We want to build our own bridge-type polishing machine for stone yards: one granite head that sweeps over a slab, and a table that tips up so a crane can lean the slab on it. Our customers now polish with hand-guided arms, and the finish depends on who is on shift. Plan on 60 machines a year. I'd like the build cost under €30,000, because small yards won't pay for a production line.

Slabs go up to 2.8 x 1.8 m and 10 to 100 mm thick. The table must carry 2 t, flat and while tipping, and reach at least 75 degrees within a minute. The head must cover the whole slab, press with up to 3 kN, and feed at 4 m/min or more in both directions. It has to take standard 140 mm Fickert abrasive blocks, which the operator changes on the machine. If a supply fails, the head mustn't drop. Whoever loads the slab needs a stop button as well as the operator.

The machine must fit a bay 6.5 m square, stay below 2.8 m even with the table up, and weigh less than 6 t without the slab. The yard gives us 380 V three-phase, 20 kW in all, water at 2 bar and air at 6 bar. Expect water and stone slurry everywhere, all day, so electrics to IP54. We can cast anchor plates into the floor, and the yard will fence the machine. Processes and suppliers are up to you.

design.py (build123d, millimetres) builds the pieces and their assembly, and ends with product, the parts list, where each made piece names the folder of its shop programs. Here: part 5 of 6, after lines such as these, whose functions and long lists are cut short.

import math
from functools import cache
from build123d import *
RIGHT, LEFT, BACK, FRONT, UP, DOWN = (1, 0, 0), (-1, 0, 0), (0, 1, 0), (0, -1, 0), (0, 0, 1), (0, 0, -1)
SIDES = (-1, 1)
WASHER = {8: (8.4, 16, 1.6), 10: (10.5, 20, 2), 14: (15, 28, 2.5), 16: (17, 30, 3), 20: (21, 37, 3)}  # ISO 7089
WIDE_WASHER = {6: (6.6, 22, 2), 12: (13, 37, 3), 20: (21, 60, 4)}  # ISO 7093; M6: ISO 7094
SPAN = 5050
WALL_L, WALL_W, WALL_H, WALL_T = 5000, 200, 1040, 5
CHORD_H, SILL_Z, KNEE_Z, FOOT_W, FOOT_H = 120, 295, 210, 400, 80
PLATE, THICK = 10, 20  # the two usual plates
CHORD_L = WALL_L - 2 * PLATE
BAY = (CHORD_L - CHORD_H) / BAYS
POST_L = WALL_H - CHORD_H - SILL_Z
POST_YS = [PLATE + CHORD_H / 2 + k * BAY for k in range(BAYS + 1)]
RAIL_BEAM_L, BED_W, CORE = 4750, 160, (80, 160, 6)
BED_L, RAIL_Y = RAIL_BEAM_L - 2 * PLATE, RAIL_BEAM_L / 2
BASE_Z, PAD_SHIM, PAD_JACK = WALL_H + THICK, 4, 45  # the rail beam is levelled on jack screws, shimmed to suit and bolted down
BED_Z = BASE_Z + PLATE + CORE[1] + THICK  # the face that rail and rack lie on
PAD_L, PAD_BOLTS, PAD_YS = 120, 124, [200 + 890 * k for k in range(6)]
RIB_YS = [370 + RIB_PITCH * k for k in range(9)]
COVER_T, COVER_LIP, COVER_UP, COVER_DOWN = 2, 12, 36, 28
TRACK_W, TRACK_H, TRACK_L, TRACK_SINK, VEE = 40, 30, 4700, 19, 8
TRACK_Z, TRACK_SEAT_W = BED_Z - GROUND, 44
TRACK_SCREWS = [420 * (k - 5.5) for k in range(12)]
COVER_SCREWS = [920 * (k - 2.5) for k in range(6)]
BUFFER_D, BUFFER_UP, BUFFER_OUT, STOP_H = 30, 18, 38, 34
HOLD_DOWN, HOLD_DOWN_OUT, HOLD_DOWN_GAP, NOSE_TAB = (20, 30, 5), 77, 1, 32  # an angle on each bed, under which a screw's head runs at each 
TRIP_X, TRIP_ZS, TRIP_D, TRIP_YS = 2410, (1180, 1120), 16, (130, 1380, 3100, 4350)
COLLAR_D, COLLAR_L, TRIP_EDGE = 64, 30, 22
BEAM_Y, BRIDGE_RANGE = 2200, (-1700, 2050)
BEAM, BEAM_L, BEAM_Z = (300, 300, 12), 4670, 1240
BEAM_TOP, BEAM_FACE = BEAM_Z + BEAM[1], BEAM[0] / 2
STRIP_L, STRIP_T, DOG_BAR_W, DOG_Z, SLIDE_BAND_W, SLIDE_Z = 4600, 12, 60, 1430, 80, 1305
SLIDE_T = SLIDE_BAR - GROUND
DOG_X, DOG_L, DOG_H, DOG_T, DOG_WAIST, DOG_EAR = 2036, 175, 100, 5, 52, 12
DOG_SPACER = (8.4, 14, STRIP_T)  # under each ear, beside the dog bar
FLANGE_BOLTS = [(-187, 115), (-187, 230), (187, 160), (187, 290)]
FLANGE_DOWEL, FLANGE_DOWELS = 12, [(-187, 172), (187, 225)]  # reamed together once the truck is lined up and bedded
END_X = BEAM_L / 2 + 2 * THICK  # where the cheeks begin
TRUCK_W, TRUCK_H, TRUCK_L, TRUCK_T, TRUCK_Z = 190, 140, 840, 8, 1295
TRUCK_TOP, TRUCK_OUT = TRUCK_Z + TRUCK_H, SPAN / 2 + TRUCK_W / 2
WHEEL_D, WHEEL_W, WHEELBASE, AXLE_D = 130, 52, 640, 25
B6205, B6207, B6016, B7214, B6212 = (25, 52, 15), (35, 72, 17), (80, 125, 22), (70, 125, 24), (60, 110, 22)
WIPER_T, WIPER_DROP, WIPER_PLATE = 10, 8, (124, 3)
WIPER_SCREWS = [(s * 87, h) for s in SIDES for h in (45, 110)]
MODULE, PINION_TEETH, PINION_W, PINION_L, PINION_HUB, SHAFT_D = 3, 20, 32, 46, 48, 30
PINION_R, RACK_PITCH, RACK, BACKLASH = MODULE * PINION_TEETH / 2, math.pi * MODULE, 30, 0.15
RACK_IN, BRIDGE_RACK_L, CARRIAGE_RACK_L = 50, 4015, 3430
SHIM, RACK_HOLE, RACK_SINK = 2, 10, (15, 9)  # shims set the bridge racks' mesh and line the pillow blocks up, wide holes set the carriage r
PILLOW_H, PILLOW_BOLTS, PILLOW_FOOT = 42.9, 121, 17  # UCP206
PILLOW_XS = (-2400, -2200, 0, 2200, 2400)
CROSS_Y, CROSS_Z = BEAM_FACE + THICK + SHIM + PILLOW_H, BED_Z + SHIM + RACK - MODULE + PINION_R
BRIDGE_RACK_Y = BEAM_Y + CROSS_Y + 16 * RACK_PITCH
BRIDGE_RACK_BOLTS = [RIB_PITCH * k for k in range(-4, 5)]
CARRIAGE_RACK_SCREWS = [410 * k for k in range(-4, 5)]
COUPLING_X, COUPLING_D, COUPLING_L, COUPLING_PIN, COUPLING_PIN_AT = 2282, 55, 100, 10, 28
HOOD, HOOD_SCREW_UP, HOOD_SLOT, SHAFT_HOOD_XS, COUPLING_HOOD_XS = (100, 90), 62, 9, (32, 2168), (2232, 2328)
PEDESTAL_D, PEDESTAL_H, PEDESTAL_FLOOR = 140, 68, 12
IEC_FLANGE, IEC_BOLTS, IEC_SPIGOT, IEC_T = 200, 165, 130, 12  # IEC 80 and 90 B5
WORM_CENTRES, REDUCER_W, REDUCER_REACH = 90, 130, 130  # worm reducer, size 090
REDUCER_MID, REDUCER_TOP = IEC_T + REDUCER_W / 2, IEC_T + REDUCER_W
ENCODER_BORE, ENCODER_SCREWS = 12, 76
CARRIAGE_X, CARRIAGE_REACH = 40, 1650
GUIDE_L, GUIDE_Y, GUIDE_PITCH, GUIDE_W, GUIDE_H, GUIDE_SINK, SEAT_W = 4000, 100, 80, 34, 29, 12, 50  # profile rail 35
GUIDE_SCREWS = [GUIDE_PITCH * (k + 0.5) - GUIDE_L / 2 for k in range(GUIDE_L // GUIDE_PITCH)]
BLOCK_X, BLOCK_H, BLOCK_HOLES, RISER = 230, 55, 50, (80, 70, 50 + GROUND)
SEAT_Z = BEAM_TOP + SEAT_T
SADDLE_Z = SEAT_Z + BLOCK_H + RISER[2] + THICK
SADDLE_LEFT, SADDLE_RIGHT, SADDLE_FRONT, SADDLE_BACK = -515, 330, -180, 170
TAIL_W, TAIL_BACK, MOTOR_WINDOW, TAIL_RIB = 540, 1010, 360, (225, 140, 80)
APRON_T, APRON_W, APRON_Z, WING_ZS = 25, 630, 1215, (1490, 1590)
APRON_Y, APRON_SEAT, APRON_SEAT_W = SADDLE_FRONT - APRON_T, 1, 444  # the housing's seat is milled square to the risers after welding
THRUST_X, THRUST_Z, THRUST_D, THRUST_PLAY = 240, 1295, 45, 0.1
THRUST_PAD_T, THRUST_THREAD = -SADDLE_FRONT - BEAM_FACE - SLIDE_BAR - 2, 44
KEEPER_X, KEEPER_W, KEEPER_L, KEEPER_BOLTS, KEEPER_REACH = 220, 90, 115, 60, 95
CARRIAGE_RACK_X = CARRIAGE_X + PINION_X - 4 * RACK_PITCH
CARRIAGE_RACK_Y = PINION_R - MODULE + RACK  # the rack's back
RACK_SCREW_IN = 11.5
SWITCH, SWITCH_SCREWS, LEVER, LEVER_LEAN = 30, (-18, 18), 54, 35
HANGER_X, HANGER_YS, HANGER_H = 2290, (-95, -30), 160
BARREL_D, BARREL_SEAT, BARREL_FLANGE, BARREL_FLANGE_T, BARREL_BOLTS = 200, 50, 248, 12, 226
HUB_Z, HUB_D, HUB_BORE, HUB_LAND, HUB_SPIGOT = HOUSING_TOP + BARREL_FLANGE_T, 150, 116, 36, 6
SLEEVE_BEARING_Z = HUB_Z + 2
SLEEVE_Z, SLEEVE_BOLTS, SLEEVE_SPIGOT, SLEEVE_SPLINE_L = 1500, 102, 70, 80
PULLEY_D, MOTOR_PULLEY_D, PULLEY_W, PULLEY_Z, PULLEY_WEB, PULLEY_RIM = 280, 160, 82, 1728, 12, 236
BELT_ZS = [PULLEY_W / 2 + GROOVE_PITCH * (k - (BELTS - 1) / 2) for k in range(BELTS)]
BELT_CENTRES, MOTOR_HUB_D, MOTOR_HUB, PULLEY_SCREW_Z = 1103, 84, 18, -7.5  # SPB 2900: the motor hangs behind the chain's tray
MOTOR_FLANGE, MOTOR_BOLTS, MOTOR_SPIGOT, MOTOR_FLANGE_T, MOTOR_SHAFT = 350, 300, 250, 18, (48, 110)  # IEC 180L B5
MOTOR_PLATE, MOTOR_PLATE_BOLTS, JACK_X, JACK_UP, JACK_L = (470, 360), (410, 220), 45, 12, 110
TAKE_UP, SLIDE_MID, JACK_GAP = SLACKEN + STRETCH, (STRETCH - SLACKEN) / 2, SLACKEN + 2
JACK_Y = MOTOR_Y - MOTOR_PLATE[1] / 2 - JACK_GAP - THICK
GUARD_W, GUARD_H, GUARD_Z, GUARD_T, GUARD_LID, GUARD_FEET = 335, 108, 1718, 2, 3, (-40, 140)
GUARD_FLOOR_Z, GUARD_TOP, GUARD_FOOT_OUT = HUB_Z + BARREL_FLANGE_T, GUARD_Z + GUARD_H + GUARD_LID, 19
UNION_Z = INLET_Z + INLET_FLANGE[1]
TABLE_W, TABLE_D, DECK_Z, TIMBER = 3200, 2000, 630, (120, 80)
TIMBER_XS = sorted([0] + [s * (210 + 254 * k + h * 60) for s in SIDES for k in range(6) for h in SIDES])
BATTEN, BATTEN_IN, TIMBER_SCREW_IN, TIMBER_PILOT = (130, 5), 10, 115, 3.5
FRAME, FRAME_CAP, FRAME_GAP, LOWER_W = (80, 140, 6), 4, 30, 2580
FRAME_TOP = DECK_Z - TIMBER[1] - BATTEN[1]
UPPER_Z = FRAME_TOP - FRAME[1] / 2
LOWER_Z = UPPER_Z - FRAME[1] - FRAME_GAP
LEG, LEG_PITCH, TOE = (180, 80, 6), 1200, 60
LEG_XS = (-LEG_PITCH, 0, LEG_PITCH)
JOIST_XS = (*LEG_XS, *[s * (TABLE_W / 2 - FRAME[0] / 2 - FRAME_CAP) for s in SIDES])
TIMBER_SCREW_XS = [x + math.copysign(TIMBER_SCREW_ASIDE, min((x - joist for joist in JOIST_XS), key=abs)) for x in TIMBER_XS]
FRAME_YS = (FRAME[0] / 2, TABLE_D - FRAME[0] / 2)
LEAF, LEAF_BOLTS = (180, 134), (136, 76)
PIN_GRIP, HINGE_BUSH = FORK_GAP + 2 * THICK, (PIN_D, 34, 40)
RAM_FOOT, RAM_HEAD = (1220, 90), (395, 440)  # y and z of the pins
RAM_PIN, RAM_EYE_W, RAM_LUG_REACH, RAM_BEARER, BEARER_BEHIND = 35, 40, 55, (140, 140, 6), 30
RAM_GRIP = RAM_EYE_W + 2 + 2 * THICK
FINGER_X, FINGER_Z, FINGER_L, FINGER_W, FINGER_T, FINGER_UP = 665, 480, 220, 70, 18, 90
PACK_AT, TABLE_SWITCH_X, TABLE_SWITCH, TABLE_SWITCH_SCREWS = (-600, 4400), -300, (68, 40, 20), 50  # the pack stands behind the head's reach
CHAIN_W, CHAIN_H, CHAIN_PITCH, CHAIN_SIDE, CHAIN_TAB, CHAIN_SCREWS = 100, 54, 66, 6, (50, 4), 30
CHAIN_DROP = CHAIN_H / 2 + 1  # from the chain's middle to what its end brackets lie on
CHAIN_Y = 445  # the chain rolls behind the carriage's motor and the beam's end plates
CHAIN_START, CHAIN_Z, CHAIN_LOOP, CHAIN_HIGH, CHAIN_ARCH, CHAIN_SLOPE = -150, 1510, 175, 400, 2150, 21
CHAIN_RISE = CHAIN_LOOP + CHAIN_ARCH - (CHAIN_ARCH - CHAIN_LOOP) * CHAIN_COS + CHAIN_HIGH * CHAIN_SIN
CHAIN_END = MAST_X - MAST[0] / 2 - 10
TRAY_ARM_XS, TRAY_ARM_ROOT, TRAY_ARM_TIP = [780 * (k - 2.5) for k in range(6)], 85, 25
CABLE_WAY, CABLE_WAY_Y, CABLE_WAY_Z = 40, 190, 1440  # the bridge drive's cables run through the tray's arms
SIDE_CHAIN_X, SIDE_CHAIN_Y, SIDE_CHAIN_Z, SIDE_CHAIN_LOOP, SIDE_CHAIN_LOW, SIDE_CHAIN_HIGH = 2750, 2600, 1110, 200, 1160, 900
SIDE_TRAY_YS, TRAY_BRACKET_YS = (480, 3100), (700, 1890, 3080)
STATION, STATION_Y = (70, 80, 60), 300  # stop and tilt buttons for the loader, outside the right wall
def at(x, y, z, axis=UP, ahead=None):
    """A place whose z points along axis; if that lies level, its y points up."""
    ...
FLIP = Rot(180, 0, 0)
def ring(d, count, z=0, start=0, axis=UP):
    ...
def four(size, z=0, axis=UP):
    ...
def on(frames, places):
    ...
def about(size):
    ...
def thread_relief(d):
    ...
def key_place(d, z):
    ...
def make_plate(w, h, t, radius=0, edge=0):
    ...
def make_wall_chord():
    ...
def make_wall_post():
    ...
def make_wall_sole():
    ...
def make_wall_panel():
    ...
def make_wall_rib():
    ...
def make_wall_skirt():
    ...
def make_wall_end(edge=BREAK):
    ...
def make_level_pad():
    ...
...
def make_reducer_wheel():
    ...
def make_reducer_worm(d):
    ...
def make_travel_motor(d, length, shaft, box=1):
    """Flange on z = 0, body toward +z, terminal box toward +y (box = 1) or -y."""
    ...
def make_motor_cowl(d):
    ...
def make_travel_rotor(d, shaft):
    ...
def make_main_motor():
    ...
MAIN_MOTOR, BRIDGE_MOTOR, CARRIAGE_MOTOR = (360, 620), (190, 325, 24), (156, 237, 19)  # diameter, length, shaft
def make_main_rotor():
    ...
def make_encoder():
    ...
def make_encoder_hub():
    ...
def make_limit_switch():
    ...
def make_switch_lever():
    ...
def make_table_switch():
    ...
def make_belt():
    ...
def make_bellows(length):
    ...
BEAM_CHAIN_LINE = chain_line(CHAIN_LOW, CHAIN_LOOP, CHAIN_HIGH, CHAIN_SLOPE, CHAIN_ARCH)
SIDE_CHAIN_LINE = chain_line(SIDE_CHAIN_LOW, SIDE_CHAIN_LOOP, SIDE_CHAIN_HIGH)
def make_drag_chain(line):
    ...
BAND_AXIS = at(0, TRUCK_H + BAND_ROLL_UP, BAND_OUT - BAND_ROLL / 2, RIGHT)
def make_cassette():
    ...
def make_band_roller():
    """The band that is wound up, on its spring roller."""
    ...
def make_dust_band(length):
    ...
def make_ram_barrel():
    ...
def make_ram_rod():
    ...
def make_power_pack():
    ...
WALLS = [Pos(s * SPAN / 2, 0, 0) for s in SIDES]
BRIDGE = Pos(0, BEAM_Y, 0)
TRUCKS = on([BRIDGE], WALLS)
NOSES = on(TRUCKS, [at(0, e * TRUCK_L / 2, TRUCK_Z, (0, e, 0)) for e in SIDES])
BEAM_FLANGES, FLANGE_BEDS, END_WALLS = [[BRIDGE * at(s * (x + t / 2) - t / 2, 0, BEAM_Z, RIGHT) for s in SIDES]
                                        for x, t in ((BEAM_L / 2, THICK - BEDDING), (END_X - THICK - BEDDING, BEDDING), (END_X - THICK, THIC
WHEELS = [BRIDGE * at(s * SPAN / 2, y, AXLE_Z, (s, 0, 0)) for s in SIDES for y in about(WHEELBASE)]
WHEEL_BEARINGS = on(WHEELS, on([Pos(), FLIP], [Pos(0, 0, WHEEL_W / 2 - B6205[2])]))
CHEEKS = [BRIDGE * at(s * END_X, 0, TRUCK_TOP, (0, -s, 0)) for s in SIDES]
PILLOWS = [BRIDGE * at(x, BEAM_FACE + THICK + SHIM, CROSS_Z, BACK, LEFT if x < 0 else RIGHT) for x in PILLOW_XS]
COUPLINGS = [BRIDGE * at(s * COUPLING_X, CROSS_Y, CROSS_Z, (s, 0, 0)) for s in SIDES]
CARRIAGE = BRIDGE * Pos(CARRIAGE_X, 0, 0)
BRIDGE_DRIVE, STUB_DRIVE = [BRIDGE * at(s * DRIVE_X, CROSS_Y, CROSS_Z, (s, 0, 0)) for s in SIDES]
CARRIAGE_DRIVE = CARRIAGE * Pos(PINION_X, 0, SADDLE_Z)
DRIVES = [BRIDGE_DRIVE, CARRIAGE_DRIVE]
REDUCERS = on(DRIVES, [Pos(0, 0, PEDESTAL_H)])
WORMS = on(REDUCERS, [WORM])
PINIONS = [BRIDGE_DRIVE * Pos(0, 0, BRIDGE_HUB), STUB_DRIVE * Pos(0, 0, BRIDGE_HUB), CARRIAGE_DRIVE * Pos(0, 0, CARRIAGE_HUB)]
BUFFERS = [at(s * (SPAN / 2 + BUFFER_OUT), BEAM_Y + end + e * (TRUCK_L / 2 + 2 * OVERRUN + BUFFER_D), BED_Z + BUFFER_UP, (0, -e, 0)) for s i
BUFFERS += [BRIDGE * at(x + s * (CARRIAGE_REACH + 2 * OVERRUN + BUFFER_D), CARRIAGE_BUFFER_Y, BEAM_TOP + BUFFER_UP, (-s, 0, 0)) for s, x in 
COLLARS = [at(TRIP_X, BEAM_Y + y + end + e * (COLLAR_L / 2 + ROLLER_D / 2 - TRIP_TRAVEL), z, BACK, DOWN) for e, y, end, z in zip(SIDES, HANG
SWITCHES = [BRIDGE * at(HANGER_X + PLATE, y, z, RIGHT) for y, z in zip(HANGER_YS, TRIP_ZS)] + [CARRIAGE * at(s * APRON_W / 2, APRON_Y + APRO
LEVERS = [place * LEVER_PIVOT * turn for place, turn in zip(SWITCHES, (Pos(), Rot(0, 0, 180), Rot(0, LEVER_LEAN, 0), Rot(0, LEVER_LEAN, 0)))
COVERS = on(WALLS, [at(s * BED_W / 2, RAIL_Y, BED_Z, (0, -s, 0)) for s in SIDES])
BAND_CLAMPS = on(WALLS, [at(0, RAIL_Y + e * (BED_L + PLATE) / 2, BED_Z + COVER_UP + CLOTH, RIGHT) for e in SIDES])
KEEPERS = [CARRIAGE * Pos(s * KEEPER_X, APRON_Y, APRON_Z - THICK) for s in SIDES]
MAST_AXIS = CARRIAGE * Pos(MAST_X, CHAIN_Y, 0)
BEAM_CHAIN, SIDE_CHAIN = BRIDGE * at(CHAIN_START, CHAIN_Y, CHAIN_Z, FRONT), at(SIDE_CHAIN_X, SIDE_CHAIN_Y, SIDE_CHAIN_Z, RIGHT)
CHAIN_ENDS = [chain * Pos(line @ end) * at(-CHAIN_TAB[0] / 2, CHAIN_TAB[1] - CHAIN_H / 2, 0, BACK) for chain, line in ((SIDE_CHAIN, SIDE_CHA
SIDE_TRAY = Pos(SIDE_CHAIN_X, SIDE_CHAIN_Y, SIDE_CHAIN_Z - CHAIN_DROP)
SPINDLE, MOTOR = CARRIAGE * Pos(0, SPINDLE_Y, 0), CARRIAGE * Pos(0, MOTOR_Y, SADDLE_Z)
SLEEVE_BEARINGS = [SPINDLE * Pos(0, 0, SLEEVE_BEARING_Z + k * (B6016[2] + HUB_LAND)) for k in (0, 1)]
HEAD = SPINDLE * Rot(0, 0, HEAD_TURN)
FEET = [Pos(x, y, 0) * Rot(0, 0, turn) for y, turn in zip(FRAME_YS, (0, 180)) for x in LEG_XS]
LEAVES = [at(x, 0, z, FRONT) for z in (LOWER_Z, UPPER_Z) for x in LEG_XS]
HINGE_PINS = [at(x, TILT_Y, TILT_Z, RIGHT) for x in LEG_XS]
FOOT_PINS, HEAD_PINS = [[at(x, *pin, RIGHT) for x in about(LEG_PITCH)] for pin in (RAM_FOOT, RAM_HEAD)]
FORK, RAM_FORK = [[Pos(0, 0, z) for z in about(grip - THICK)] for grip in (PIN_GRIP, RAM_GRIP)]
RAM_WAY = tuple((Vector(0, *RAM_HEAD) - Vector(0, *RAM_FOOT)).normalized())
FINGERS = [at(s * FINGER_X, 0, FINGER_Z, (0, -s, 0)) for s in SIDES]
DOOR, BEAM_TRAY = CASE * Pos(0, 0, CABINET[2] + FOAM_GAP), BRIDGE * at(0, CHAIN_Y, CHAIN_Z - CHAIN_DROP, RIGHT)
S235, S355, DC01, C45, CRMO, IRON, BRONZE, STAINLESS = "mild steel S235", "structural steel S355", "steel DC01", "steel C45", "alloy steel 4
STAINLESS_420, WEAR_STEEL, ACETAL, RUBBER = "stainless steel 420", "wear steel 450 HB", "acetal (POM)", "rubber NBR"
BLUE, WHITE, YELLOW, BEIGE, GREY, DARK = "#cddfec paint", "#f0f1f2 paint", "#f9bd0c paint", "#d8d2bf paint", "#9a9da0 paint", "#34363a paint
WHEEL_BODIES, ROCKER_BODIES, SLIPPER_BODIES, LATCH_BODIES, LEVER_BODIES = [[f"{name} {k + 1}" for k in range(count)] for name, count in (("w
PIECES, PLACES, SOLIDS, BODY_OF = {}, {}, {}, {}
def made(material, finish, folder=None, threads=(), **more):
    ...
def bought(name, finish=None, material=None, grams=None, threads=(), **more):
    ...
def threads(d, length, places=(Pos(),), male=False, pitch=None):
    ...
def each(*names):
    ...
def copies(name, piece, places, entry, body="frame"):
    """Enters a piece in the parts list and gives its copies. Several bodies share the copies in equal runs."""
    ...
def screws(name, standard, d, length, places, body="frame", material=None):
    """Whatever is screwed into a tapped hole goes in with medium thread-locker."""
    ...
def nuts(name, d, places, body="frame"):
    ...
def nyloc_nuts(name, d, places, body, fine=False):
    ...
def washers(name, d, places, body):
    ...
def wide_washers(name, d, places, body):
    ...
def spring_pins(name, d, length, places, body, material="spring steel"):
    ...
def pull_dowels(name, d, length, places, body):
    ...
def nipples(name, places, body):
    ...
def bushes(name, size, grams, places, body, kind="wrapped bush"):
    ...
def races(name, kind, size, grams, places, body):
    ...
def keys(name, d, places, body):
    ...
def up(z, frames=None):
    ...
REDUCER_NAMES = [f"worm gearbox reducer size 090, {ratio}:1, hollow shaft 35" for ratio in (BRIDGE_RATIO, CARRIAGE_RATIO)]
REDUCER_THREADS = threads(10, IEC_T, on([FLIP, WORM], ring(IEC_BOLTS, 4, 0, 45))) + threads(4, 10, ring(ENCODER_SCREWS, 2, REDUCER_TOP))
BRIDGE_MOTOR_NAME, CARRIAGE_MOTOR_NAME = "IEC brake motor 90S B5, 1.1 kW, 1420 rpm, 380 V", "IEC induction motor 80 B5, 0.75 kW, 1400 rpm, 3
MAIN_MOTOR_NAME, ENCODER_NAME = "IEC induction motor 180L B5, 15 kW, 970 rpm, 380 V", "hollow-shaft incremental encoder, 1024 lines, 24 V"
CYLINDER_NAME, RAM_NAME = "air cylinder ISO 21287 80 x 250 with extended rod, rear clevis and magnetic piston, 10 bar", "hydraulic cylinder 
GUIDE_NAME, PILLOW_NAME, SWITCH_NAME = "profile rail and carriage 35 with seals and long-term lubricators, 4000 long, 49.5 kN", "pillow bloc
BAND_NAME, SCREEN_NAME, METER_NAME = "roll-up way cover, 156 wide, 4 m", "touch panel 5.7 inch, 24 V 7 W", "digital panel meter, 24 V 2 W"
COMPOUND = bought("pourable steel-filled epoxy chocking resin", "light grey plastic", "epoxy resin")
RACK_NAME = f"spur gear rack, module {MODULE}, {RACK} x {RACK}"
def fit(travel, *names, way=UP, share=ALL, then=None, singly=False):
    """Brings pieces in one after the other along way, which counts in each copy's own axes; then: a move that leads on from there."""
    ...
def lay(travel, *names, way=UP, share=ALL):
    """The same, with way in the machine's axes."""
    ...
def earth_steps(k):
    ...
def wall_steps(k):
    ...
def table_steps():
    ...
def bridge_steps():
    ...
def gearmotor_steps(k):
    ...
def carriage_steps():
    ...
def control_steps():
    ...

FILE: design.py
def order():
    soft = ("Carriage drag chain", "Bridge drag chain", "Left way bellows", "Right way bellows", "Front dust band", "Rear dust band")
    trip_rods = lay(100, "Trip collar", way=LEFT) + lay(4500, "Trip rod", way=BACK) + fit(30, "Trip rod screw", "Collar screw")
    outer_covers = [step for k in (0, 3) for step in fit(COVER_LIP - 0.5, "Rail cover", way=RIGHT, share=(k, 4), then=(0, -100, 0)) + fit(40, "Cover screw", share=(k, 4))]
    switches = [{"put": list(pair), "from": DOWN, "travel": 100} for pair in zip(each("Bridge limit switch", "Carriage limit switch"), each("Switch lever"))]
    rollers = [{"put": list(pair), "from": way, "travel": 250} for *pair, way in zip(each("Band cassette"), each("Band roller"), (RIGHT, RIGHT, LEFT, LEFT))]
    return (wall_steps(0) + wall_steps(1) + trip_rods + bridge_steps() + fit(100, "Hold-down screw") + outer_covers + gearmotor_steps(0) + carriage_steps()
            + switches + fit(45, "Switch screw") + fit(100, "Supply box", "Water valve", "Air cock") + sum([fit(100, "Unit screw", share=(k, 5)) + earth_steps(k) for k in range(3)], [])
            + [{"put": each(name), "in_place": "threaded"} for name in soft]  # unrolled or drawn out along their ways
            + fit(120, "Chain screw", singly=True) + rollers + lay(250, "Band lid", way=RIGHT, share=(0, 2)) + lay(250, "Band lid", way=LEFT, share=(1, 2))
            + fit(15, "Cassette screw", then=(250, 0, 0)) + lay(100, "Band clamp", "Band screw") + control_steps() + table_steps())


if __name__ == "__main__":
    assembly = Compound(children=[
        *copies("Carriage drag chain", make_drag_chain(BEAM_CHAIN_LINE), BEAM_CHAIN, bought("cable drag chain 42 x 88, R175", "black plastic", "PA6-GF30", 5200), "carriage"),  # Carriage drag chain
        *copies("Bridge drag chain", make_drag_chain(SIDE_CHAIN_LINE), SIDE_CHAIN, bought("cable drag chain 42 x 88, R200", "black plastic", "PA6-GF30", 5200), "bridge"),  # Bridge drag chain
        *copies("Left way bellows", make_bellows(BEAM_L / 2 + CARRIAGE_X + SADDLE_LEFT), BRIDGE * Pos(-BEAM_L / 2, 0, BEAM_TOP + 2), bought("pleated way cover, left", "black fabric", "fabric", 2600), "carriage"),  # Left way bellows
        *copies("Right way bellows", make_bellows(BEAM_L / 2 - CARRIAGE_X - SADDLE_RIGHT), CARRIAGE * Pos(SADDLE_RIGHT, 0, BEAM_TOP + 2), bought("pleated way cover, right", "black fabric", "fabric", 2600), "carriage"),  # Right way bellows
        *copies("Front dust band", make_dust_band(BEAM_Y - TRUCK_L / 2), NOSES[::2], bought(BAND_NAME, "black fabric", "fabric", 150), "bridge"),  # Front dust band
        *copies("Rear dust band", make_dust_band(RAIL_BEAM_L - BEAM_Y - TRUCK_L / 2), NOSES[1::2], bought(BAND_NAME, "black fabric", "fabric", 180), "bridge"),  # Rear dust band
        # ---- Walls
        *copies("Wall sole", make_wall_sole(), on(WALLS, [Pos(0, WALL_L / 2)]), made(S235, BLUE)),  # Wall sole
        *copies("Wall rib", make_wall_rib(), on(WALLS, [at(0, y + PLATE / 2, 0, FRONT) for y in POST_YS]), made(S235, BLUE)),  # Wall rib
        *copies("Wall chord", make_wall_chord(), on(WALLS, [at(0, WALL_L / 2, z - CHORD_H / 2, BACK) for z in (SILL_Z, WALL_H)]), made(S235, BLUE)),  # Wall chord
        *copies("Wall post", make_wall_post(), on(WALLS, [Pos(0, y, SILL_Z + POST_L / 2) for y in POST_YS]), made(S235, BLUE)),  # Wall post
        *copies("Wall panel", make_wall_panel(), on(WALLS, [at(-WALL_T / 2, y + BAY / 2, SILL_Z + POST_L / 2, RIGHT) for y in POST_YS[:-1]]), made(S235, BLUE)),  # Wall panel
        *copies("Wall skirt", make_wall_skirt(), on(WALLS, [at(0, WALL_L / 2, 0, way) for way in (BACK, FRONT)]), made(S235, BLUE)),  # Wall skirt
        *copies("Wall end", make_wall_end(), on(WALLS, [at(0, WALL_L / 2 + e * CHORD_L / 2, 0, (0, e, 0)) for e in SIDES]), made(S235, BLUE)),  # Wall end
        *copies("Level pad", make_level_pad(), on(WALLS, [at(0, y, WALL_H, BACK) for y in PAD_YS]), made(S235, WHITE)),  # Level pad
        *copies("Level shim", make_level_shim(), on(WALLS, [Pos(0, y, BASE_Z - PAD_SHIM) for y in PAD_YS]), made(STAINLESS, "stainless steel")),  # Level shim
        *copies("Tray bracket", make_tray_bracket(), [at(SPAN / 2 + WALL_W / 2, y, WALL_H, FRONT) for y in TRAY_BRACKET_YS], made(S235, BLUE)),  # Tray bracket
        *copies("Station pad", make_station_pad(), at(SPAN / 2 + WALL_W / 2, STATION_Y, WALL_H - CHORD_H / 2, BACK, UP), made(S235, BLUE)),  # Station pad
        *copies("Side tray", make_side_tray(), SIDE_TRAY * at(0, 0, 0, BACK), made(S235, WHITE)),  # Side tray
        # ---- Rail beams
        *copies("Rail base", make_rail_base(), on(WALLS, [at(0, RAIL_Y, BASE_Z, BACK)]), made(S235, WHITE)),  # Rail base
        *copies("Rail core", make_rail_core(), on(WALLS, [at(0, RAIL_Y, BASE_Z + PLATE + CORE[1] / 2, BACK)]), made(S235, WHITE)),  # Rail core
        *copies("Rail rib", make_rail_rib(), on(WALLS, [Pos(x, y, BASE_Z + PLATE + CORE[1] / 2) for x in about((BED_W + CORE[0]) / 2) for y in RIB_YS]), made(S235, WHITE)),  # Rail rib
        *copies("Rail bed", make_rail_bed(), on(WALLS, [at(0, RAIL_Y, BED_Z - THICK / 2, BACK)]), made(S235, WHITE)),  # Rail bed
        *copies("Hold-down rail", make_hold_down_rail(), [at(s * (SPAN / 2 + HOLD_DOWN_OUT), RAIL_Y, BED_Z + HOLD_DOWN[1], (0, -s, 0), (-s, 0, 0)) for s in SIDES], made(S355, WHITE, "hold_down_rail")),  # Hold-down rail

        *copies("Rail end", make_rail_end(), on(WALLS, [at(0, RAIL_Y + e * BED_L / 2, BASE_Z, (0, e, 0)) for e in SIDES]), made(S235, WHITE)),  # Rail end
        *screws("Base bolt", "ISO4017", 12, 25, on(WALLS, on([Pos(0, y) for y in PAD_YS], ring(PAD_BOLTS, 2, BASE_Z + PLATE)))),  # Base bolt
        *screws("Level screw", "ISO4017", 12, 25, on(WALLS, on([Pos(0, y + PAD_JACK) for y in PAD_YS], ring(PAD_BOLTS, 2, BASE_Z - PAD_SHIM + 25)))),  # Level screw
        *copies("Vee track", make_vee_track(), WALLS[0] * at(0, RAIL_Y, TRACK_Z, BACK), made(C45, "ground steel")),  # Vee track
        *copies("Flat track", make_flat_track(), WALLS[1] * at(0, RAIL_Y, TRACK_Z, BACK), made(C45, "ground steel")),  # Flat track
        *screws("Track screw", "ISO10642", 8, 45, on(WALLS, [Pos(0, RAIL_Y + y, TRACK_Z + TRACK_H - 0.54) for y in TRACK_SCREWS])),  # Track screw
        *copies("Rack shim", make_rack_shim(), [Pos(s * (SPAN / 2 - RACK_IN), BRIDGE_RACK_Y + y, BED_Z) for s in SIDES for y in BRIDGE_RACK_BOLTS], made(STAINLESS, "stainless steel")),  # Rack shim
        *copies("Bridge rack", make_bridge_rack(), [at(s * (SPAN / 2 - RACK_IN), BRIDGE_RACK_Y, BED_Z + SHIM, BACK) for s in SIDES], bought(f"{RACK_NAME}, {BRIDGE_RACK_L} long, tapped M8", "steel", C45, threads=threads(8, 15, RACK_TAPPED))),  # Bridge rack
        *screws("Rack bolt", "ISO4017", 8, 35, [at(s * (SPAN / 2 - RACK_IN), BRIDGE_RACK_Y + y, BED_Z - THICK, DOWN, BACK) for s in SIDES for y in BRIDGE_RACK_BOLTS]),  # Rack bolt
        *copies("Rail cover", make_rail_cover(), COVERS, made(DC01, WHITE)),  # Rail cover
        *screws("Cover screw", "ISO7380", 5, 10, on(COVERS, [at(COVER_T, -THICK / 2, z, RIGHT) for z in COVER_SCREWS])),  # Cover screw
        *copies("Stop block", make_stop_block(), on(BUFFERS[:4], [at(0, STOP_H / 2 - BUFFER_UP, -THICK, BACK)]), made(S235, WHITE)),  # Stop block
        *copies("Carriage stop", make_carriage_stop(), BUFFERS[4:], made(S235, WHITE), "bridge"),  # Carriage stop
        *copies("Buffer", make_buffer(), BUFFERS, bought("rubber buffer 30 x 30 with M8 stud", "black rubber", "rubber NR", 45, threads(8, 18, male=True)), ["frame", "frame", "bridge"]),  # Buffer
        *copies("Band clamp", make_band_clamp(), BAND_CLAMPS, made(S235, WHITE)),  # Band clamp
        *screws("Band screw", "ISO7380", 5, 12, on(BAND_CLAMPS, [at(0, 3, z, BACK) for z in about(2 * RACK_IN)])),  # Band screw
        *copies("Trip bracket", make_trip_bracket(), [at(TRIP_X, y + PLATE / 2, TRIP_ZS[0], FRONT) for y in TRIP_YS], made(S235, WHITE)),  # Trip bracket
        *copies("Trip rod", make_trip_rod(), [at(TRIP_X, (TRIP_YS[0] + TRIP_YS[-1]) / 2, z, BACK) for z in TRIP_ZS], made(STAINLESS, "stainless steel")),  # Trip rod
        *screws("Trip rod screw", "ISO4026", 5, 12, up(TRIP_D / 2 + 12 - TRIP_EDGE, on(PLACES["Trip bracket"], TRIP_SCREWS)), material=STAINLESS),  # Trip rod screw
        *copies("Trip collar", make_trip_collar(), COLLARS, made(S235, "zinc steel")),  # Trip collar
        *screws("Collar screw", "ISO4026", 8, 20, on(COLLARS, [at(0, TRIP_D / 2 + 20, 0, BACK)]), material=STAINLESS),  # Collar screw
        # ---- Table
        *copies("Foot", make_foot(), FEET, made(S235, BEIGE)),  # Foot
        *copies("Foot gusset", make_foot_gusset(), on(FEET, [at(x, -LEG[1] / 2, PLATE, LEFT) for x in about(LEG[0] - 34)]), made(S235, BEIGE)),  # Foot gusset
        *copies("Leg", make_leg(), up((LOWER_Z - FRAME[1] / 2 + PLATE) / 2, FEET), made(S355, BEIGE)),  # Leg
        *copies("Lower front beam", make_lower_front_beam(), at(0, FRAME_YS[0], LOWER_Z, RIGHT), made(S355, BEIGE)),  # Lower front beam
        *copies("Lower rear beam", make_lower_rear_beam(), at(0, FRAME_YS[1], LOWER_Z, RIGHT), made(S355, BEIGE)),  # Lower rear beam
        *copies("Upper front beam", make_upper_front_beam(), at(0, FRAME_YS[0], UPPER_Z, RIGHT), made(S355, BEIGE), "table"),  # Upper front beam
        *copies("Upper rear beam", make_upper_rear_beam(), at(0, FRAME_YS[1], UPPER_Z, RIGHT), made(S355, BEIGE), "table"),  # Upper rear beam
        *copies("Joist", make_joist(), [at(x, TABLE_D / 2, z, BACK) for z, xs in ((LOWER_Z, LEG_XS), (UPPER_Z, JOIST_XS)) for x in xs], made(S355, BEIGE), ["frame"] * 3 + ["table"] * 5),  # Joist
        *copies("Ram bearer", make_ram_bearer(), [at(x, y, z, RIGHT) for y, z in ((RAM_FOOT[0] + BEARER_BEHIND, LOWER_Z), (RAM_HEAD[0] - RAM_LUG_REACH - RAM_BEARER[0] / 2, UPPER_Z)) for x in about(LEG_PITCH)], made(S355, BEIGE), ["frame", "table"]),  # Ram bearer
        *copies("Cross member", make_cross_member(), [at(x, TABLE_D / 2, UPPER_Z, RIGHT) for x in about(LEG_PITCH)], made(S355, BEIGE), "table"),  # Cross member
        *copies("Beam cap", make_beam_cap(), [at(s * (w / 2 - FRAME_CAP), y, z, (s, 0, 0)) for w, z in ((LOWER_W, LOWER_Z), (TABLE_W, UPPER_Z)) for y in FRAME_YS for s in SIDES], made(S235, BEIGE), ["frame", "table"]),  # Beam cap
        *copies("Rest pad", make_rest_pad(), [at(x, FRAME_YS[1], LOWER_Z + FRAME[1] / 2, RIGHT) for x in LEG_XS], made(S235, BEIGE)),  # Rest pad
        *copies("Table switch", make_table_switch(), Pos(TABLE_SWITCH_X, FRAME_YS[1], LOWER_Z + FRAME[1] / 2), bought("inductive proximity switch, 15 mm, IP67, 24 V", "yellow plastic", "PBT-GF30", 120)),  # Table switch
        *screws("Table switch screw", "ISO7380", 5, 25, on(PLACES["Table switch"], ring(TABLE_SWITCH_SCREWS, 2, TABLE_SWITCH[2])), material=STAINLESS),  # Table switch screw
        *copies("Edge batten", make_edge_batten(), [at(0, TABLE_D / 2 + e * (TABLE_D / 2 - BATTEN_IN - BATTEN[0] / 2), FRAME_TOP, (-e, 0, 0)) for e in SIDES], made(S235, BEIGE), "table"),  # Edge batten
        *copies("Middle batten", make_middle_batten(), at(0, TABLE_D / 2, FRAME_TOP, RIGHT), made(S235, BEIGE), "table"),  # Middle batten
        *copies("Timber", make_timber(), [at(x, TABLE_D / 2, DECK_Z - TIMBER[1], FRONT if screw > x else BACK) for x, screw in zip(TIMBER_XS, TIMBER_SCREW_XS)], made("pine", "pine"), "table"),  # Timber
        *copies("Timber screw", make_tapping_screw(), [at(x, TABLE_D / 2 + y, FRAME_TOP, DOWN) for x in TIMBER_SCREW_XS for y in about(TABLE_D - 2 * TIMBER_SCREW_IN)], bought("TAPPING 4.8x50", material=STAINLESS), "table"),  # Timber screw
        *copies("Crush tube", make_crush_tube(), on(LEAVES, four(LEAF_BOLTS, -FRAME[0])), made(S235, BEIGE), ["frame", "table"]),  # Crush tube
        *copies("Hinge leaf", make_hinge_leaf(), LEAVES, made(S355, BEIGE), ["frame", "table"]),  # Hinge leaf
        *copies("Hinge cheek", make_hinge_cheek(), on(HINGE_PINS, FORK), made(S355, BEIGE)),  # Hinge cheek
        *copies("Hinge knuckle", make_hinge_knuckle(), HINGE_PINS, made(S355, BEIGE), "table"),  # Hinge knuckle
        *bushes("Hinge bush", HINGE_BUSH, 65, up(-HINGE_BUSH[2] / 2, HINGE_PINS), "table"),  # Hinge bush
        *screws("Hinge bolt", "ISO4017", 16, 120, on(LEAVES, four(LEAF_BOLTS, THICK)), ["frame", "table"]),  # Hinge bolt
        *nyloc_nuts("Hinge nut", 16, on(LEAVES, four(LEAF_BOLTS, -FRAME[0], DOWN)), ["frame", "table"]),  # Hinge nut
        *copies("Foot lug", make_foot_lug(), on(FOOT_PINS, RAM_FORK), made(S355, BEIGE)),  # Foot lug
        *copies("Head lug", make_head_lug(), on(HEAD_PINS, RAM_FORK), made(S355, BEIGE), "table"),  # Head lug
        *copies("Table pin", make_table_pin(), up(-PIN_GRIP / 2, HINGE_PINS), made(CRMO, "zinc steel")),  # Table pin
        *washers("Pin washer", 20, up(PIN_GRIP / 2, HINGE_PINS), "frame"),  # Pin washer
        *nyloc_nuts("Pin nut", 20, up(WASHER[20][2], PLACES["Pin washer"]), "frame"),  # Pin nut
        *copies("Ram pin", make_ram_pin(), up(-RAM_GRIP / 2, FOOT_PINS + HEAD_PINS), made(CRMO, "zinc steel"), ["frame", "table"]),  # Ram pin
        *wide_washers("Ram pin washer", 20, up(RAM_GRIP, PLACES["Ram pin"]), ["frame", "table"]),  # Ram pin washer
        *nyloc_nuts("Ram pin nut", 20, up(WIDE_WASHER[20][2], PLACES["Ram pin washer"]), ["frame", "table"]),  # Ram pin nut
        *nipples("Pin nipple", on(PLACES["Table pin"] + PLACES["Ram pin"], [PIN_NIPPLE]), ["frame"] * 5 + ["table"] * 2),  # Pin nipple
        *copies("Ram barrel", make_ram_barrel(), [at(x, *RAM_FOOT, RAM_WAY) for x in about(LEG_PITCH)], bought(RAM_NAME, DARK, "steel", 18000), ["left ram", "right ram"]),  # Ram barrel
        *copies("Ram rod", make_ram_rod(), [at(x, *RAM_HEAD, RAM_WAY) for x in about(LEG_PITCH)], bought(RAM_NAME, "chrome", "steel", 11500), ["left ram rod", "right ram rod"]),  # Ram rod
        *copies("Power pack", make_power_pack(), Pos(*PACK_AT), bought("hydraulic power pack with 4/3 valve and cable gland, IP55, 380 V 2.2 kW, 160 bar, 8 l/min", GREY, "steel", 55000)),  # Power pack
        *copies("Finger tube", make_crush_tube(), [at(s * FINGER_X, FRAME[0], FINGER_Z, FRONT) for s in SIDES], made(S235, BEIGE, "crush_tube"), "table"),  # Finger tube
        *copies("Finger bush", make_finger_bush(), up(FRAME[0], PLACES["Finger tube"]), made(S235, "zinc steel"), "table"),  # Finger bush
        *copies("Finger pocket", make_finger_pocket(), on([Pos(0, -THICK / 2)], FINGERS), made(S235, BEIGE), "table"),  # Finger pocket
        *copies("Finger cover", make_finger_cover(), on([Pos(0, -1.5 * THICK)], FINGERS), made(S355, BEIGE), "table"),  # Finger cover
        *copies("Slab finger", make_slab_finger(), on([Pos(0, -THICK / 2)], FINGERS), made(WEAR_STEEL, BEIGE), ["left finger", "right finger"]),  # Slab finger
        *screws("Finger bolt", "ISO4017", 16, 140, [at(s * FINGER_X, -2 * THICK, FINGER_Z, FRONT) for s in SIDES], "table"),  # Finger bolt
        *nyloc_nuts("Finger nut", 16, [at(s * FINGER_X, FRAME[0], FINGER_Z, BACK) for s in SIDES], "table"),  # Finger nut
        # ---- Beam
        *copies("Beam", make_beam(), BRIDGE * BEAM_PLACE, made(S355, WHITE), "bridge"),  # Beam
        *copies("Guide seat", make_guide_seat(), [BRIDGE * at(0, s * GUIDE_Y, BEAM_TOP, RIGHT) for s in SIDES], made(S235, WHITE), "bridge"),  # Guide seat
        *copies("Rack seat", make_rack_seat(), BRIDGE * at(CARRIAGE_RACK_X, CARRIAGE_RACK_Y - RACK_SCREW_IN, BEAM_TOP, RIGHT), made(S235, WHITE), "bridge"),  # Rack seat
        *copies("Dog bar", make_dog_bar(), BRIDGE * at(0, -BEAM_FACE, DOG_Z, RIGHT, UP), made(S235, WHITE), "bridge"),  # Dog bar
        *screws("Dog bar screw", "ISO7380", 8, 25, on([BRIDGE], DOG_BAR_SCREWS), "bridge", STAINLESS),  # Dog bar screw
        *copies("Slide band", make_slide_band(), BRIDGE * at(0, -BEAM_FACE, SLIDE_Z, RIGHT, UP), made(S235, WHITE), "bridge"),  # Slide band
        *copies("Beam flange", make_beam_flange(), BEAM_FLANGES, made(S235, WHITE), "bridge"),  # Beam flange
        *copies("Flange bed", make_flange_bed(), FLANGE_BEDS, COMPOUND | {"finish": WHITE}, "bridge"),  # Flange bed
        *copies("Pillow pad", make_pillow_pad(), [BRIDGE * Pos(x, BEAM_FACE, CROSS_Z) for x in PILLOW_XS[1:-1]], made(S235, WHITE), "bridge"),  # Pillow pad
        *copies("Tray arm", make_tray_arm(), [BRIDGE * at(x, BEAM_FACE, CABLE_WAY_Z, RIGHT) for x in TRAY_ARM_XS], made(S235, WHITE), "bridge"),  # Tray arm
        *copies("Beam tray", make_beam_tray(), BEAM_TRAY, made(S235, WHITE), "bridge"),  # Beam tray
        *copies("Switch hanger", make_switch_hanger(), BRIDGE * at(HANGER_X, 0, BEAM_Z, RIGHT), made(S235, GREY), "bridge"),  # Switch hanger
        *copies("Trip dog", make_trip_dog(), on([BRIDGE], DOGS), made(S235, GREY), "bridge"),  # Trip dog
        *screws("Dog bolt", "ISO4017", 8, 30, on(PLACES["Trip dog"], DOG_SCREWS), "bridge"),  # Dog bolt
        *copies("Dog spacer", make_ring(*DOG_SPACER), up(-DOG_T - STRIP_T, PLACES["Dog bolt"]), bought("spacer sleeve {} x {} x {}".format(*DOG_SPACER), "zinc steel", "steel"), "bridge"),  # Dog spacer
        *copies("Guide rail", make_guide_rail(), [BRIDGE * Pos(0, s * GUIDE_Y, SEAT_Z) for s in SIDES], bought(GUIDE_NAME, "ground steel", "bearing steel", 25200), "bridge"),  # Guide rail
        *screws("Guide screw", "ISO4762", 8, 35, [BRIDGE * Pos(x, s * GUIDE_Y, SEAT_Z + GUIDE_H - GUIDE_SINK) for s in SIDES for x in GUIDE_SCREWS], "bridge"),  # Guide screw
        *copies("Carriage rack", make_carriage_rack(), BRIDGE * at(CARRIAGE_RACK_X, CARRIAGE_RACK_Y, SEAT_Z + RACK / 2, RIGHT, UP), bought(f"{RACK_NAME}, {CARRIAGE_RACK_L} long, counterbored", "steel", C45), "bridge"),  # Carriage rack
        *screws("Rack screw", "ISO4762", 8, 35, [BRIDGE * Pos(CARRIAGE_RACK_X + x, CARRIAGE_RACK_Y - RACK_SCREW_IN, SEAT_Z + RACK - RACK_SINK[1]) for x in CARRIAGE_RACK_SCREWS], "bridge"),  # Rack screw
        # ---- Trucks
        *copies("Truck", make_truck(), on(TRUCKS, [at(0, 0, TRUCK_Z, BACK)]), made(S235, WHITE), "bridge"),  # Truck
        *copies("Truck nose", make_truck_nose(), [BRIDGE * at(s * SPAN / 2, y, TRUCK_Z, (0, -s, 0)) for s in SIDES for y in about(TRUCK_L - THICK)], made(S235, WHITE), "bridge"),  # Truck nose
        *screws("Hold-down screw", "ISO4762", 12, 30, on(PLACES["Truck nose"], [HOLD_DOWN_SCREW]), "bridge"),  # Hold-down screw
        *copies("Pinion cover", make_pinion_cover(), PLACES["Truck"][1] * PINION_COVER, made(DC01, WHITE), "bridge"),  # Pinion cover
        *screws("Pinion cover screw", "ISO7380", 5, 10, on(PLACES["Pinion cover"], PINION_COVER_SCREWS), "bridge"),  # Pinion cover screw
        *copies("End wall", make_end_wall(), END_WALLS, made(S235, WHITE), "bridge"),  # End wall
        *copies("Front cheek", make_front_cheek(), Pos(0, -BEAM_FACE - THICK / 2) * CHEEKS[0], made(S235, WHITE), "bridge"),  # Front cheek
        *copies("Panel cheek", make_panel_cheek(), Pos(0, -BEAM_FACE - THICK / 2) * CHEEKS[1], made(S235, WHITE), "bridge"),  # Panel cheek
        *copies("Rear cheek", make_rear_cheek(), on([Pos(0, BEAM_FACE + THICK / 2)], CHEEKS), made(S235, WHITE), "bridge"),  # Rear cheek
        *copies("End lid", make_end_lid(), CHEEKS, made(S235, WHITE), "bridge"),  # End lid
        *screws("Flange bolt", "ISO4017", 20, 40, [BRIDGE * at(s * BEAM_L / 2, y, BEAM_Z + h, (-s, 0, 0)) for s in SIDES for y, h in FLANGE_BOLTS], "bridge"),  # Flange bolt
        *pull_dowels("Flange dowel", FLANGE_DOWEL, 2 * THICK, [BRIDGE * at(s * END_X, y, BEAM_Z + h, (-s, 0, 0)) for s in SIDES for y, h in FLANGE_DOWELS], "bridge"),  # Flange dowel
        *copies("Vee wheel", make_vee_wheel(), WHEELS[:2], made(C45, "steel"), WHEEL_BODIES[:2]),  # Vee wheel
        *copies("Flat wheel", make_flat_wheel(), WHEELS[2:], made(C45, "steel"), WHEEL_BODIES[2:]),  # Flat wheel
        *races("Wheel bearing outer ring", "sealed ball bearing 6205-2RS", B6205, 70, WHEEL_BEARINGS, WHEEL_BODIES),  # Wheel bearing outer ring
        *races("Wheel bearing inner ring", "sealed ball bearing 6205-2RS", B6205, 60, WHEEL_BEARINGS, "bridge"),  # Wheel bearing inner ring
        *copies("Wheel spacer", make_wheel_spacer(), up(B6205[2] - WHEEL_W / 2, WHEELS), made(S235, "zinc steel"), "bridge"),  # Wheel spacer
        *copies("Axle spacer", make_axle_spacer(), up(B6205[2], WHEEL_BEARINGS), made(S235, "zinc steel"), "bridge"),  # Axle spacer
        *copies("Axle", make_axle(), up(-TRUCK_W / 2, WHEELS), made(CRMO, "zinc steel"), "bridge"),  # Axle
        *washers("Axle washer", 20, up(TRUCK_W / 2, WHEELS), "bridge"),  # Axle washer
        *nyloc_nuts("Axle nut", 20, up(WASHER[20][2], PLACES["Axle washer"]), "bridge"),  # Axle nut
        *copies("Wiper", make_wiper(), NOSES, made(ACETAL, "black plastic"), "bridge"),  # Wiper
        *copies("Wiper plate", make_wiper_plate(), up(WIPER_T, NOSES), made(DC01, WHITE), "bridge"),  # Wiper plate
        *screws("Wiper screw", "ISO7380", 5, 25, on(NOSES, [Pos(x, y, WIPER_T + WIPER_PLATE[1]) for x, y in WIPER_SCREWS]), "bridge"),  # Wiper screw
        *copies("Band cassette", make_cassette(), NOSES, bought(BAND_NAME, WHITE, "steel", 560), "bridge"),  # Band cassette
        *copies("Band roller", make_band_roller(), on(NOSES, [BAND_AXIS]), bought(BAND_NAME, "black fabric", "steel", 840), "bridge"),  # Band roller
        *copies("Band lid", make_band_lid(), NOSES, made(DC01, WHITE), "bridge"),  # Band lid
        *screws("Cassette screw", "ISO7380", 5, 12, on(NOSES, CASSETTE_SCREWS), "bridge"),  # Cassette screw
        # ---- Travel drives
        *copies("Drive plate", make_drive_plate(), BRIDGE_DRIVE * Pos(0, 0, -PLATE), made(S235, WHITE), "bridge"),  # Drive plate
        *copies("Bridge pedestal", make_pedestal(), BRIDGE_DRIVE, made(S235, WHITE, "pedestal"), "bridge"),  # Bridge pedestal
        *copies("Carriage pedestal", make_pedestal(), CARRIAGE_DRIVE, made(S235, YELLOW, "pedestal"), "carriage"),  # Carriage pedestal
        *races("Pedestal bearing outer ring", "sealed ball bearing 6207-2RS C3", B6207, 160, up(PEDESTAL_FLOOR, DRIVES), ["bridge", "carriage"]),  # Pedestal bearing outer ring
        *races("Pedestal bearing inner ring", "sealed ball bearing 6207-2RS C3", B6207, 130, up(PEDESTAL_FLOOR, DRIVES), ["cross shaft", "carriage pinion"]),  # Pedestal bearing inner ring
        *copies("Bridge shaft", make_bridge_shaft(), BRIDGE_DRIVE, made(CRMO, "steel"), "cross shaft"),  # Bridge shaft
        *copies("Stub shaft", make_stub_shaft(), STUB_DRIVE, made(CRMO, "steel"), "cross shaft"),  # Stub shaft
        *copies("Cross shaft", make_cross_shaft(), BRIDGE * at(0, CROSS_Y, CROSS_Z, RIGHT), made(C45, "steel"), "cross shaft"),  # Cross shaft
        *copies("Coupling", make_coupling(), COUPLINGS, made(C45, "zinc steel"), "cross shaft"),  # Coupling
        *spring_pins("Coupling pin", COUPLING_PIN, 50, on(COUPLINGS, [at(0, -25, s * COUPLING_PIN_AT, BACK) for s in SIDES]), "cross shaft"),  # Coupling pin
        *copies("Shaft cover", make_shaft_cover(), on([BRIDGE], hoods(SHAFT_HOOD_XS)), made(DC01, WHITE), "bridge"),  # Shaft cover
        *copies("Coupling cover", make_coupling_cover(), on([BRIDGE], hoods(COUPLING_HOOD_XS)), made(DC01, WHITE), "bridge"),  # Coupling cover
        *screws("Shaft cover screw", "ISO7380", 5, 10, on([BRIDGE], HOOD_SCREWS), "bridge"),  # Shaft cover screw
        *copies("Pillow shim", make_pillow_shim(), on(PILLOWS, [at(0, 0, -SHIM, UP, BACK)]), made(STAINLESS, "stainless steel"), "bridge"),  # Pillow shim
        *copies("Pillow block", make_pillow_block(), PILLOWS, bought(PILLOW_NAME, GREY, IRON, 1160), "bridge"),  # Pillow block
        *copies("Pillow ring", make_pillow_ring(), on(PILLOWS, [at(0, 0, PILLOW_H, RIGHT)]), bought(PILLOW_NAME, "ground steel", "bearing steel 100Cr6", 220, threads(6, 6, [RING_SCREW])), "cross shaft"),  # Pillow ring
        *screws("Pillow ring screw", "ISO4026", 6, 6, on(PLACES["Pillow ring"], [RING_SCREW]), "cross shaft"),  # Pillow ring screw
        *washers("Pillow washer", 14, on(PILLOWS, ring(PILLOW_BOLTS, 2, PILLOW_FOOT, 90)), "bridge"),  # Pillow washer
        *screws("Pillow bolt", "ISO4017", 14, 40, up(WASHER[14][2], PLACES["Pillow washer"]), "bridge"),  # Pillow bolt
        *copies("Carriage shaft", make_carriage_shaft(), CARRIAGE_DRIVE, made(CRMO, "steel"), "carriage pinion"),  # Carriage shaft
        *copies("Pinion", make_pinion(), PINIONS, made(C45, "blackened steel"), ["cross shaft", "cross shaft", "carriage pinion"]),  # Pinion
        *keys("Pinion key", SHAFT_D, on(PINIONS, [key_place(SHAFT_D, -PINION_L / 2)]), ["cross shaft", "cross shaft", "carriage pinion"]),  # Pinion key
        *screws("Pinion screw", "ISO4026", 8, 8, on(PINIONS, [at(0, -SHAFT_D / 2 - 8, (PINION_W - PINION_L) / 2, FRONT)]), ["cross shaft", "cross shaft", "carriage pinion"]),  # Pinion screw
        *keys("Reducer key", B6207[0], on(REDUCERS, [key_place(B6207[0], REDUCER_MID)]), ["cross shaft", "carriage pinion"]),  # Reducer key
        *copies("Bridge reducer", make_reducer_case(), REDUCERS[0], bought(REDUCER_NAMES[0], DARK, "aluminium", 7500, REDUCER_THREADS), "bridge"),  # Bridge reducer
        *copies("Bridge worm wheel", make_reducer_wheel(), REDUCERS[0], bought(REDUCER_NAMES[0], "bronze", "bronze", 3900), "cross shaft"),  # Bridge worm wheel
        *copies("Bridge worm", make_reducer_worm(BRIDGE_MOTOR[2]), WORMS[0], bought(REDUCER_NAMES[0], "steel", "steel", 1600), "bridge rotor"),  # Bridge worm
        *copies("Carriage reducer", make_reducer_case(), REDUCERS[1], bought(REDUCER_NAMES[1], "#d2d4d8 paint", "aluminium", 7500, REDUCER_THREADS), "carriage"),  # Carriage reducer
        *copies("Carriage worm wheel", make_reducer_wheel(), REDUCERS[1], bought(REDUCER_NAMES[1], "bronze", "bronze", 3900), "carriage pinion"),  # Carriage worm wheel
        *copies("Carriage worm", make_reducer_worm(CARRIAGE_MOTOR[2]), WORMS[1], bought(REDUCER_NAMES[1], "steel", "steel", 1600), "carriage rotor"),  # Carriage worm
        *copies("Worm end cap", make_pin(58, 7), up(20 - 2 * REDUCER_REACH, WORMS), bought("bore end cap 58 x 7", "black rubber", "rubber NBR"), ["bridge", "carriage"]),  # Worm end cap
        *washers("Reducer washer", 10, on(REDUCERS, ring(IEC_BOLTS, 4, -IEC_T, 45, DOWN)), ["bridge", "carriage"]),  # Reducer washer
        *screws("Reducer bolt", "ISO4017", 10, 25, up(WASHER[10][2], PLACES["Reducer washer"]), ["bridge", "carriage"]),  # Reducer bolt
        *copies("Bridge motor", make_travel_motor(*BRIDGE_MOTOR), WORMS[0] * Rot(0, 0, -90), bought(BRIDGE_MOTOR_NAME, DARK, "aluminium", 14000), "bridge"),  # Bridge motor
        *copies("Bridge motor cowl", make_motor_cowl(BRIDGE_MOTOR[0]), WORMS[0] * Pos(0, 0, BRIDGE_MOTOR[1]), bought(BRIDGE_MOTOR_NAME, "#66686a paint", "steel", 600), "bridge"),  # Bridge motor cowl
        *copies("Bridge rotor", make_travel_rotor(*BRIDGE_MOTOR[::2]), WORMS[0], bought(BRIDGE_MOTOR_NAME, "steel", "steel", 4400), "bridge rotor"),  # Bridge rotor
        *copies("Carriage motor", make_travel_motor(*CARRIAGE_MOTOR), WORMS[1], bought(CARRIAGE_MOTOR_NAME, "#d2d4d8 paint", "aluminium", 6500), "carriage"),  # Carriage motor
        *copies("Carriage motor cowl", make_motor_cowl(CARRIAGE_MOTOR[0]), WORMS[1] * Pos(0, 0, CARRIAGE_MOTOR[1]), bought(CARRIAGE_MOTOR_NAME, "#d2d4d8 paint", "steel", 300), "carriage"),  # Carriage motor cowl
        *copies("Carriage motor lid", make_plate(102, 100, 12, 8), WORMS[1] * at(0, CARRIAGE_MOTOR[0] / 2 + 36, 113, BACK), bought(CARRIAGE_MOTOR_NAME, "black plastic", "PA6", 80), "carriage"),  # Carriage motor lid
        *copies("Carriage rotor", make_travel_rotor(*CARRIAGE_MOTOR[::2]), WORMS[1], bought(CARRIAGE_MOTOR_NAME, "steel", "steel", 2700), "carriage rotor"),  # Carriage rotor
        *washers("Travel motor washer", 10, on(WORMS, ring(IEC_BOLTS, 4, IEC_T, 45)), ["bridge", "carriage"]),  # Travel motor washer
        *screws("Travel motor bolt", "ISO4017", 10, 25, up(WASHER[10][2], PLACES["Travel motor washer"]), ["bridge", "carriage"]),  # Travel motor bolt
        *copies("Encoder", make_encoder(), up(REDUCER_TOP, REDUCERS), bought(ENCODER_NAME, "aluminium", "aluminium", 220), ["bridge", "carriage"]),  # Encoder

        *copies("Encoder hub", make_encoder_hub(), up(REDUCER_TOP, REDUCERS), bought(ENCODER_NAME, "steel", "steel", 70, threads(4, 4, [HUB_SCREW])), ["cross shaft", "carriage pinion"]),  # Encoder hub
        *screws("Encoder hub screw", "ISO4026", 4, 4, on(PLACES["Encoder hub"], [HUB_SCREW]), ["cross shaft", "carriage pinion"]),  # Encoder hub screw
        *screws("Encoder screw", "ISO4762", 4, 10, on(REDUCERS, ring(ENCODER_SCREWS, 2, REDUCER_TOP + 2)), ["bridge", "carriage"]),  # Encoder screw
        *copies("Bridge limit switch", make_limit_switch(), SWITCHES[:2], bought(SWITCH_NAME, "#6f7378 plastic", "zinc", 115), "bridge"),  # Bridge limit switch
        *copies("Carriage limit switch", make_limit_switch(), SWITCHES[2:], bought(SWITCH_NAME, "#6f7378 plastic", "zinc", 115), "carriage"),  # Carriage limit switch
        *copies("Switch lever", make_switch_lever(), LEVERS, bought(SWITCH_NAME, "#6f7378 plastic", "zinc", 25), LEVER_BODIES),  # Switch lever
        *screws("Switch screw", "ISO4762", 5, 40, on(SWITCHES, [Pos(0, y, SWITCH) for y in SWITCH_SCREWS]), ["bridge", "carriage"]),  # Switch screw
        # ---- Saddle
        *copies("Guide block", make_guide_block(), on([CARRIAGE * Pos(0, 0, SEAT_Z)], BLOCKS), bought(GUIDE_NAME, "ground steel", "bearing steel", 1450, threads(8, 12, up(BLOCK_H, BLOCK_SCREWS))), "carriage"),  # Guide block
        *copies("Saddle deck", make_saddle_deck(), CARRIAGE * Pos(0, 0, SADDLE_Z), made(S235, YELLOW), "carriage"),  # Saddle deck
        *copies("Apron", make_apron(), CARRIAGE * at(0, SADDLE_FRONT, SADDLE_Z, FRONT), made(S235, YELLOW, threads=threads(20, APRON_T, [Pos(s * THRUST_X, THRUST_Z - SADDLE_Z, APRON_T) for s in SIDES])), "carriage"),  # Apron
        *copies("Saddle wall", make_saddle_wall(), [CARRIAGE * at(x, 0, BEAM_TOP, RIGHT) for x in (SADDLE_LEFT, SADDLE_RIGHT - PLATE)], made(S235, YELLOW), "carriage"),  # Saddle wall
        *copies("Riser", make_riser(), on([CARRIAGE], on(BLOCKS, [at(0, 0, SEAT_Z + BLOCK_H, RIGHT)])), made(S235, YELLOW), "carriage"),  # Riser
        *copies("Tail rib", make_tail_rib(), [CARRIAGE * at(s * TAIL_RIB[0], 0, SADDLE_Z - THICK, RIGHT) for s in SIDES], made(S235, YELLOW), "carriage"),  # Tail rib
        *copies("Saddle cover", make_saddle_cover(), CARRIAGE * Pos(0, 0, BEAM_TOP), made(DC01, YELLOW), "carriage"),  # Saddle cover
        *screws("Saddle cover screw", "ISO7380", 5, 10, on(PLACES["Saddle cover"], SADDLE_COVER_SCREWS), "carriage"),  # Saddle cover screw
        *screws("Block screw", "ISO4762", 8, 80, on([CARRIAGE * Pos(0, 0, SADDLE_Z)], on(BLOCKS, BLOCK_SCREWS)), "carriage"),  # Block screw
        *copies("Thrust pad", make_thrust_pad(), [CARRIAGE * at(s * THRUST_X, -BEAM_FACE - SLIDE_T - THRUST_PLAY, THRUST_Z, FRONT) for s in SIDES], made(BRONZE, "bronze", threads=threads(20, -THRUST_THREAD, [Pos(0, 0, THRUST_PAD_T + thread_relief(20)[1])], True)), "carriage"),  # Thrust pad
        *nuts("Thrust nut", 20, [CARRIAGE * at(s * THRUST_X, APRON_Y, THRUST_Z, FRONT) for s in SIDES], "carriage"),  # Thrust nut
        *copies("Keeper", make_keeper(), KEEPERS, made(S235, YELLOW, threads=threads(12, THICK, [Pos(0, KEEPER_REACH, THICK)])), "carriage"),  # Keeper
        *screws("Keeper bolt", "ISO4017", 10, 35, on(KEEPERS, [at(x, APRON_T / 2, 0, DOWN) for x in about(KEEPER_BOLTS)]), "carriage"),  # Keeper bolt
        *screws("Keeper screw", "ISO4026", 12, 70, on(KEEPERS, [at(0, KEEPER_REACH, BEAM_Z - APRON_Z + THICK - 71.5, DOWN)]), "carriage"),  # Keeper screw
        *nuts("Keeper nut", 12, on(KEEPERS, [at(0, KEEPER_REACH, 0, DOWN)]), "carriage"),  # Keeper nut
        *copies("Mast", make_mast(), MAST_AXIS * Pos(0, 0, SADDLE_Z), made(S235, YELLOW), "carriage"),  # Mast
        *copies("Mast shelf", make_mast_shelf(), CARRIAGE * at(CHAIN_END - CHAIN_TAB[0], CHAIN_Y, CHAIN_Z + CHAIN_RISE - CHAIN_DROP, RIGHT), made(S235, YELLOW), "carriage"),  # Mast shelf
        *screws("Chain screw", "ISO7380", 5, 10, on(CHAIN_ENDS, ring(CHAIN_SCREWS, 2, 0, 90)), ["frame", "bridge", "bridge", "carriage"]),  # Chain screw
        *copies("Chain arm", make_chain_arm(), at((TRUCK_OUT + SIDE_CHAIN_X + CHAIN_W / 2) / 2, CHAIN_ENDS[1].position.Y, SIDE_CHAIN_Z + 2 * SIDE_CHAIN_LOOP - CHAIN_DROP - PLATE, RIGHT), made(S235, WHITE), "bridge"),  # Chain arm
        # ---- Spindle drive
        *copies("Motor plate", make_motor_plate(), MOTOR, made(S235, YELLOW), "carriage"),  # Motor plate
        *washers("Motor plate washer", 16, on([MOTOR * Pos(0, SLIDE_MID)], four(MOTOR_PLATE_BOLTS, THICK)), "carriage"),  # Motor plate washer
        *screws("Motor plate bolt", "ISO4017", 16, 40, up(WASHER[16][2], PLACES["Motor plate washer"]), "carriage"),  # Motor plate bolt
        *copies("Jack block", make_jack_block(), CARRIAGE * Pos(0, JACK_Y, SADDLE_Z), made(S235, YELLOW), "carriage"),  # Jack block
        *nuts("Jack nut", 10, [CARRIAGE * at(s * JACK_X, JACK_Y, SADDLE_Z + JACK_UP, FRONT) for s in SIDES], "carriage"),  # Jack nut
        *screws("Jack screw", "ISO4017", 10, JACK_L, up(JACK_L - THICK - JACK_GAP, PLACES["Jack nut"]), "carriage"),  # Jack screw
        *copies("Main motor", make_main_motor(), MOTOR, bought(MAIN_MOTOR_NAME, "#4a5560 paint", IRON, 128000), "carriage"),  # Main motor
        *copies("Main motor cowl", make_motor_cowl(MAIN_MOTOR[0]), MOTOR * FLIP * Pos(0, 0, MAIN_MOTOR[1]), bought(MAIN_MOTOR_NAME, DARK, "steel", 3000), "carriage"),  # Main motor cowl
        *copies("Main rotor", make_main_rotor(), MOTOR, bought(MAIN_MOTOR_NAME, "steel", "steel", 54000), "main rotor"),  # Main rotor
        *screws("Main motor bolt", "ISO4017", 16, 35, on([MOTOR], ring(MOTOR_BOLTS, 4, -MOTOR_FLANGE_T, 45, DOWN)), "carriage"),  # Main motor bolt
        *copies("Motor pulley", make_motor_pulley(), MOTOR * Pos(0, 0, PULLEY_Z - SADDLE_Z), made(IRON, "blackened steel"), "main rotor"),  # Motor pulley
        *screws("Motor pulley screw", "ISO4026", 8, 16, MOTOR * at(0, MOTOR_SHAFT[0] / 2 + 16, PULLEY_Z - SADDLE_Z + PULLEY_SCREW_Z, BACK), "main rotor"),  # Motor pulley screw
        *copies("Belt", make_belt(), [up(PULLEY_Z + z) for z in BELT_ZS], bought("V-belt SPB 2900", "black rubber", "rubber", 545, flexible=True), "carriage"),  # Belt
        *copies("Spindle pulley", make_spindle_pulley(), HEAD * Pos(0, 0, PULLEY_Z), made(IRON, "blackened steel"), "drive sleeve"),  # Spindle pulley
        *screws("Pulley screw", "ISO4762", 8, 25, on([HEAD], ring(SLEEVE_BOLTS, 6, UNION_Z)), "drive sleeve"),  # Pulley screw
        *copies("Drive sleeve", make_drive_sleeve(), HEAD * Pos(0, 0, SLEEVE_Z), made(CRMO, "steel"), "drive sleeve"),  # Drive sleeve
        *copies("Sleeve spacer", make_sleeve_spacer(), up(SLEEVE_BEARING_Z + B6016[2]), made(S235, "steel"), "drive sleeve"),  # Sleeve spacer
        *copies("Sleeve nut", make_lock_nut(80), up(SLEEVE_BEARING_Z) * FLIP, bought("lock nut with locking insert KMK16, M80 x 2", "steel", C45, 400, threads(80, -15)), "drive sleeve"),  # Sleeve nut
        *races("Sleeve bearing outer ring", "sealed ball bearing 6016-2RS C3", B6016, 450, SLEEVE_BEARINGS, "carriage"),  # Sleeve bearing outer ring
        *races("Sleeve bearing inner ring", "sealed ball bearing 6016-2RS C3", B6016, 400, SLEEVE_BEARINGS, "drive sleeve"),  # Sleeve bearing inner ring
        *copies("Pulley hub", make_pulley_hub(), up(HUB_Z), made(IRON, YELLOW), "carriage"),  # Pulley hub
        *screws("Hub screw", "ISO4762", 10, 40, on([SPINDLE], ring(BARREL_BOLTS, 4, HUB_Z + BARREL_FLANGE_T, 45)), "carriage"),  # Hub screw
        *copies("Guard floor", make_guard_floor(), up(GUARD_FLOOR_Z), made(DC01, YELLOW), "carriage"),  # Guard floor
        *screws("Guard floor screw", "ISO4762", 6, 12, on(PLACES["Guard floor"], GUARD_FLOOR_SCREWS), "carriage"),  # Guard floor screw
        *copies("Guard wall", make_guard_wall(), [SPINDLE * Pos(0, BELT_CENTRES / 2, GUARD_Z) * Rot(0, 0, s * 90) for s in SIDES], made(DC01, YELLOW), "carriage"),  # Guard wall
        *copies("Guard top", make_guard_top(), up(GUARD_TOP), made(DC01, YELLOW), "carriage"),  # Guard top
        *copies("Guard foot", make_guard_foot(), [CARRIAGE * at(s * GUARD_W / 2, y, SADDLE_Z, (0, -s, 0)) for s in SIDES for y in GUARD_FEET], made(DC01, YELLOW), "carriage"),  # Guard foot
        *screws("Guard screw", "ISO4762", 6, 16, on([CARRIAGE * Pos(0, 0, SADDLE_Z + 3)], GUARD_SCREWS), "carriage"),  # Guard screw
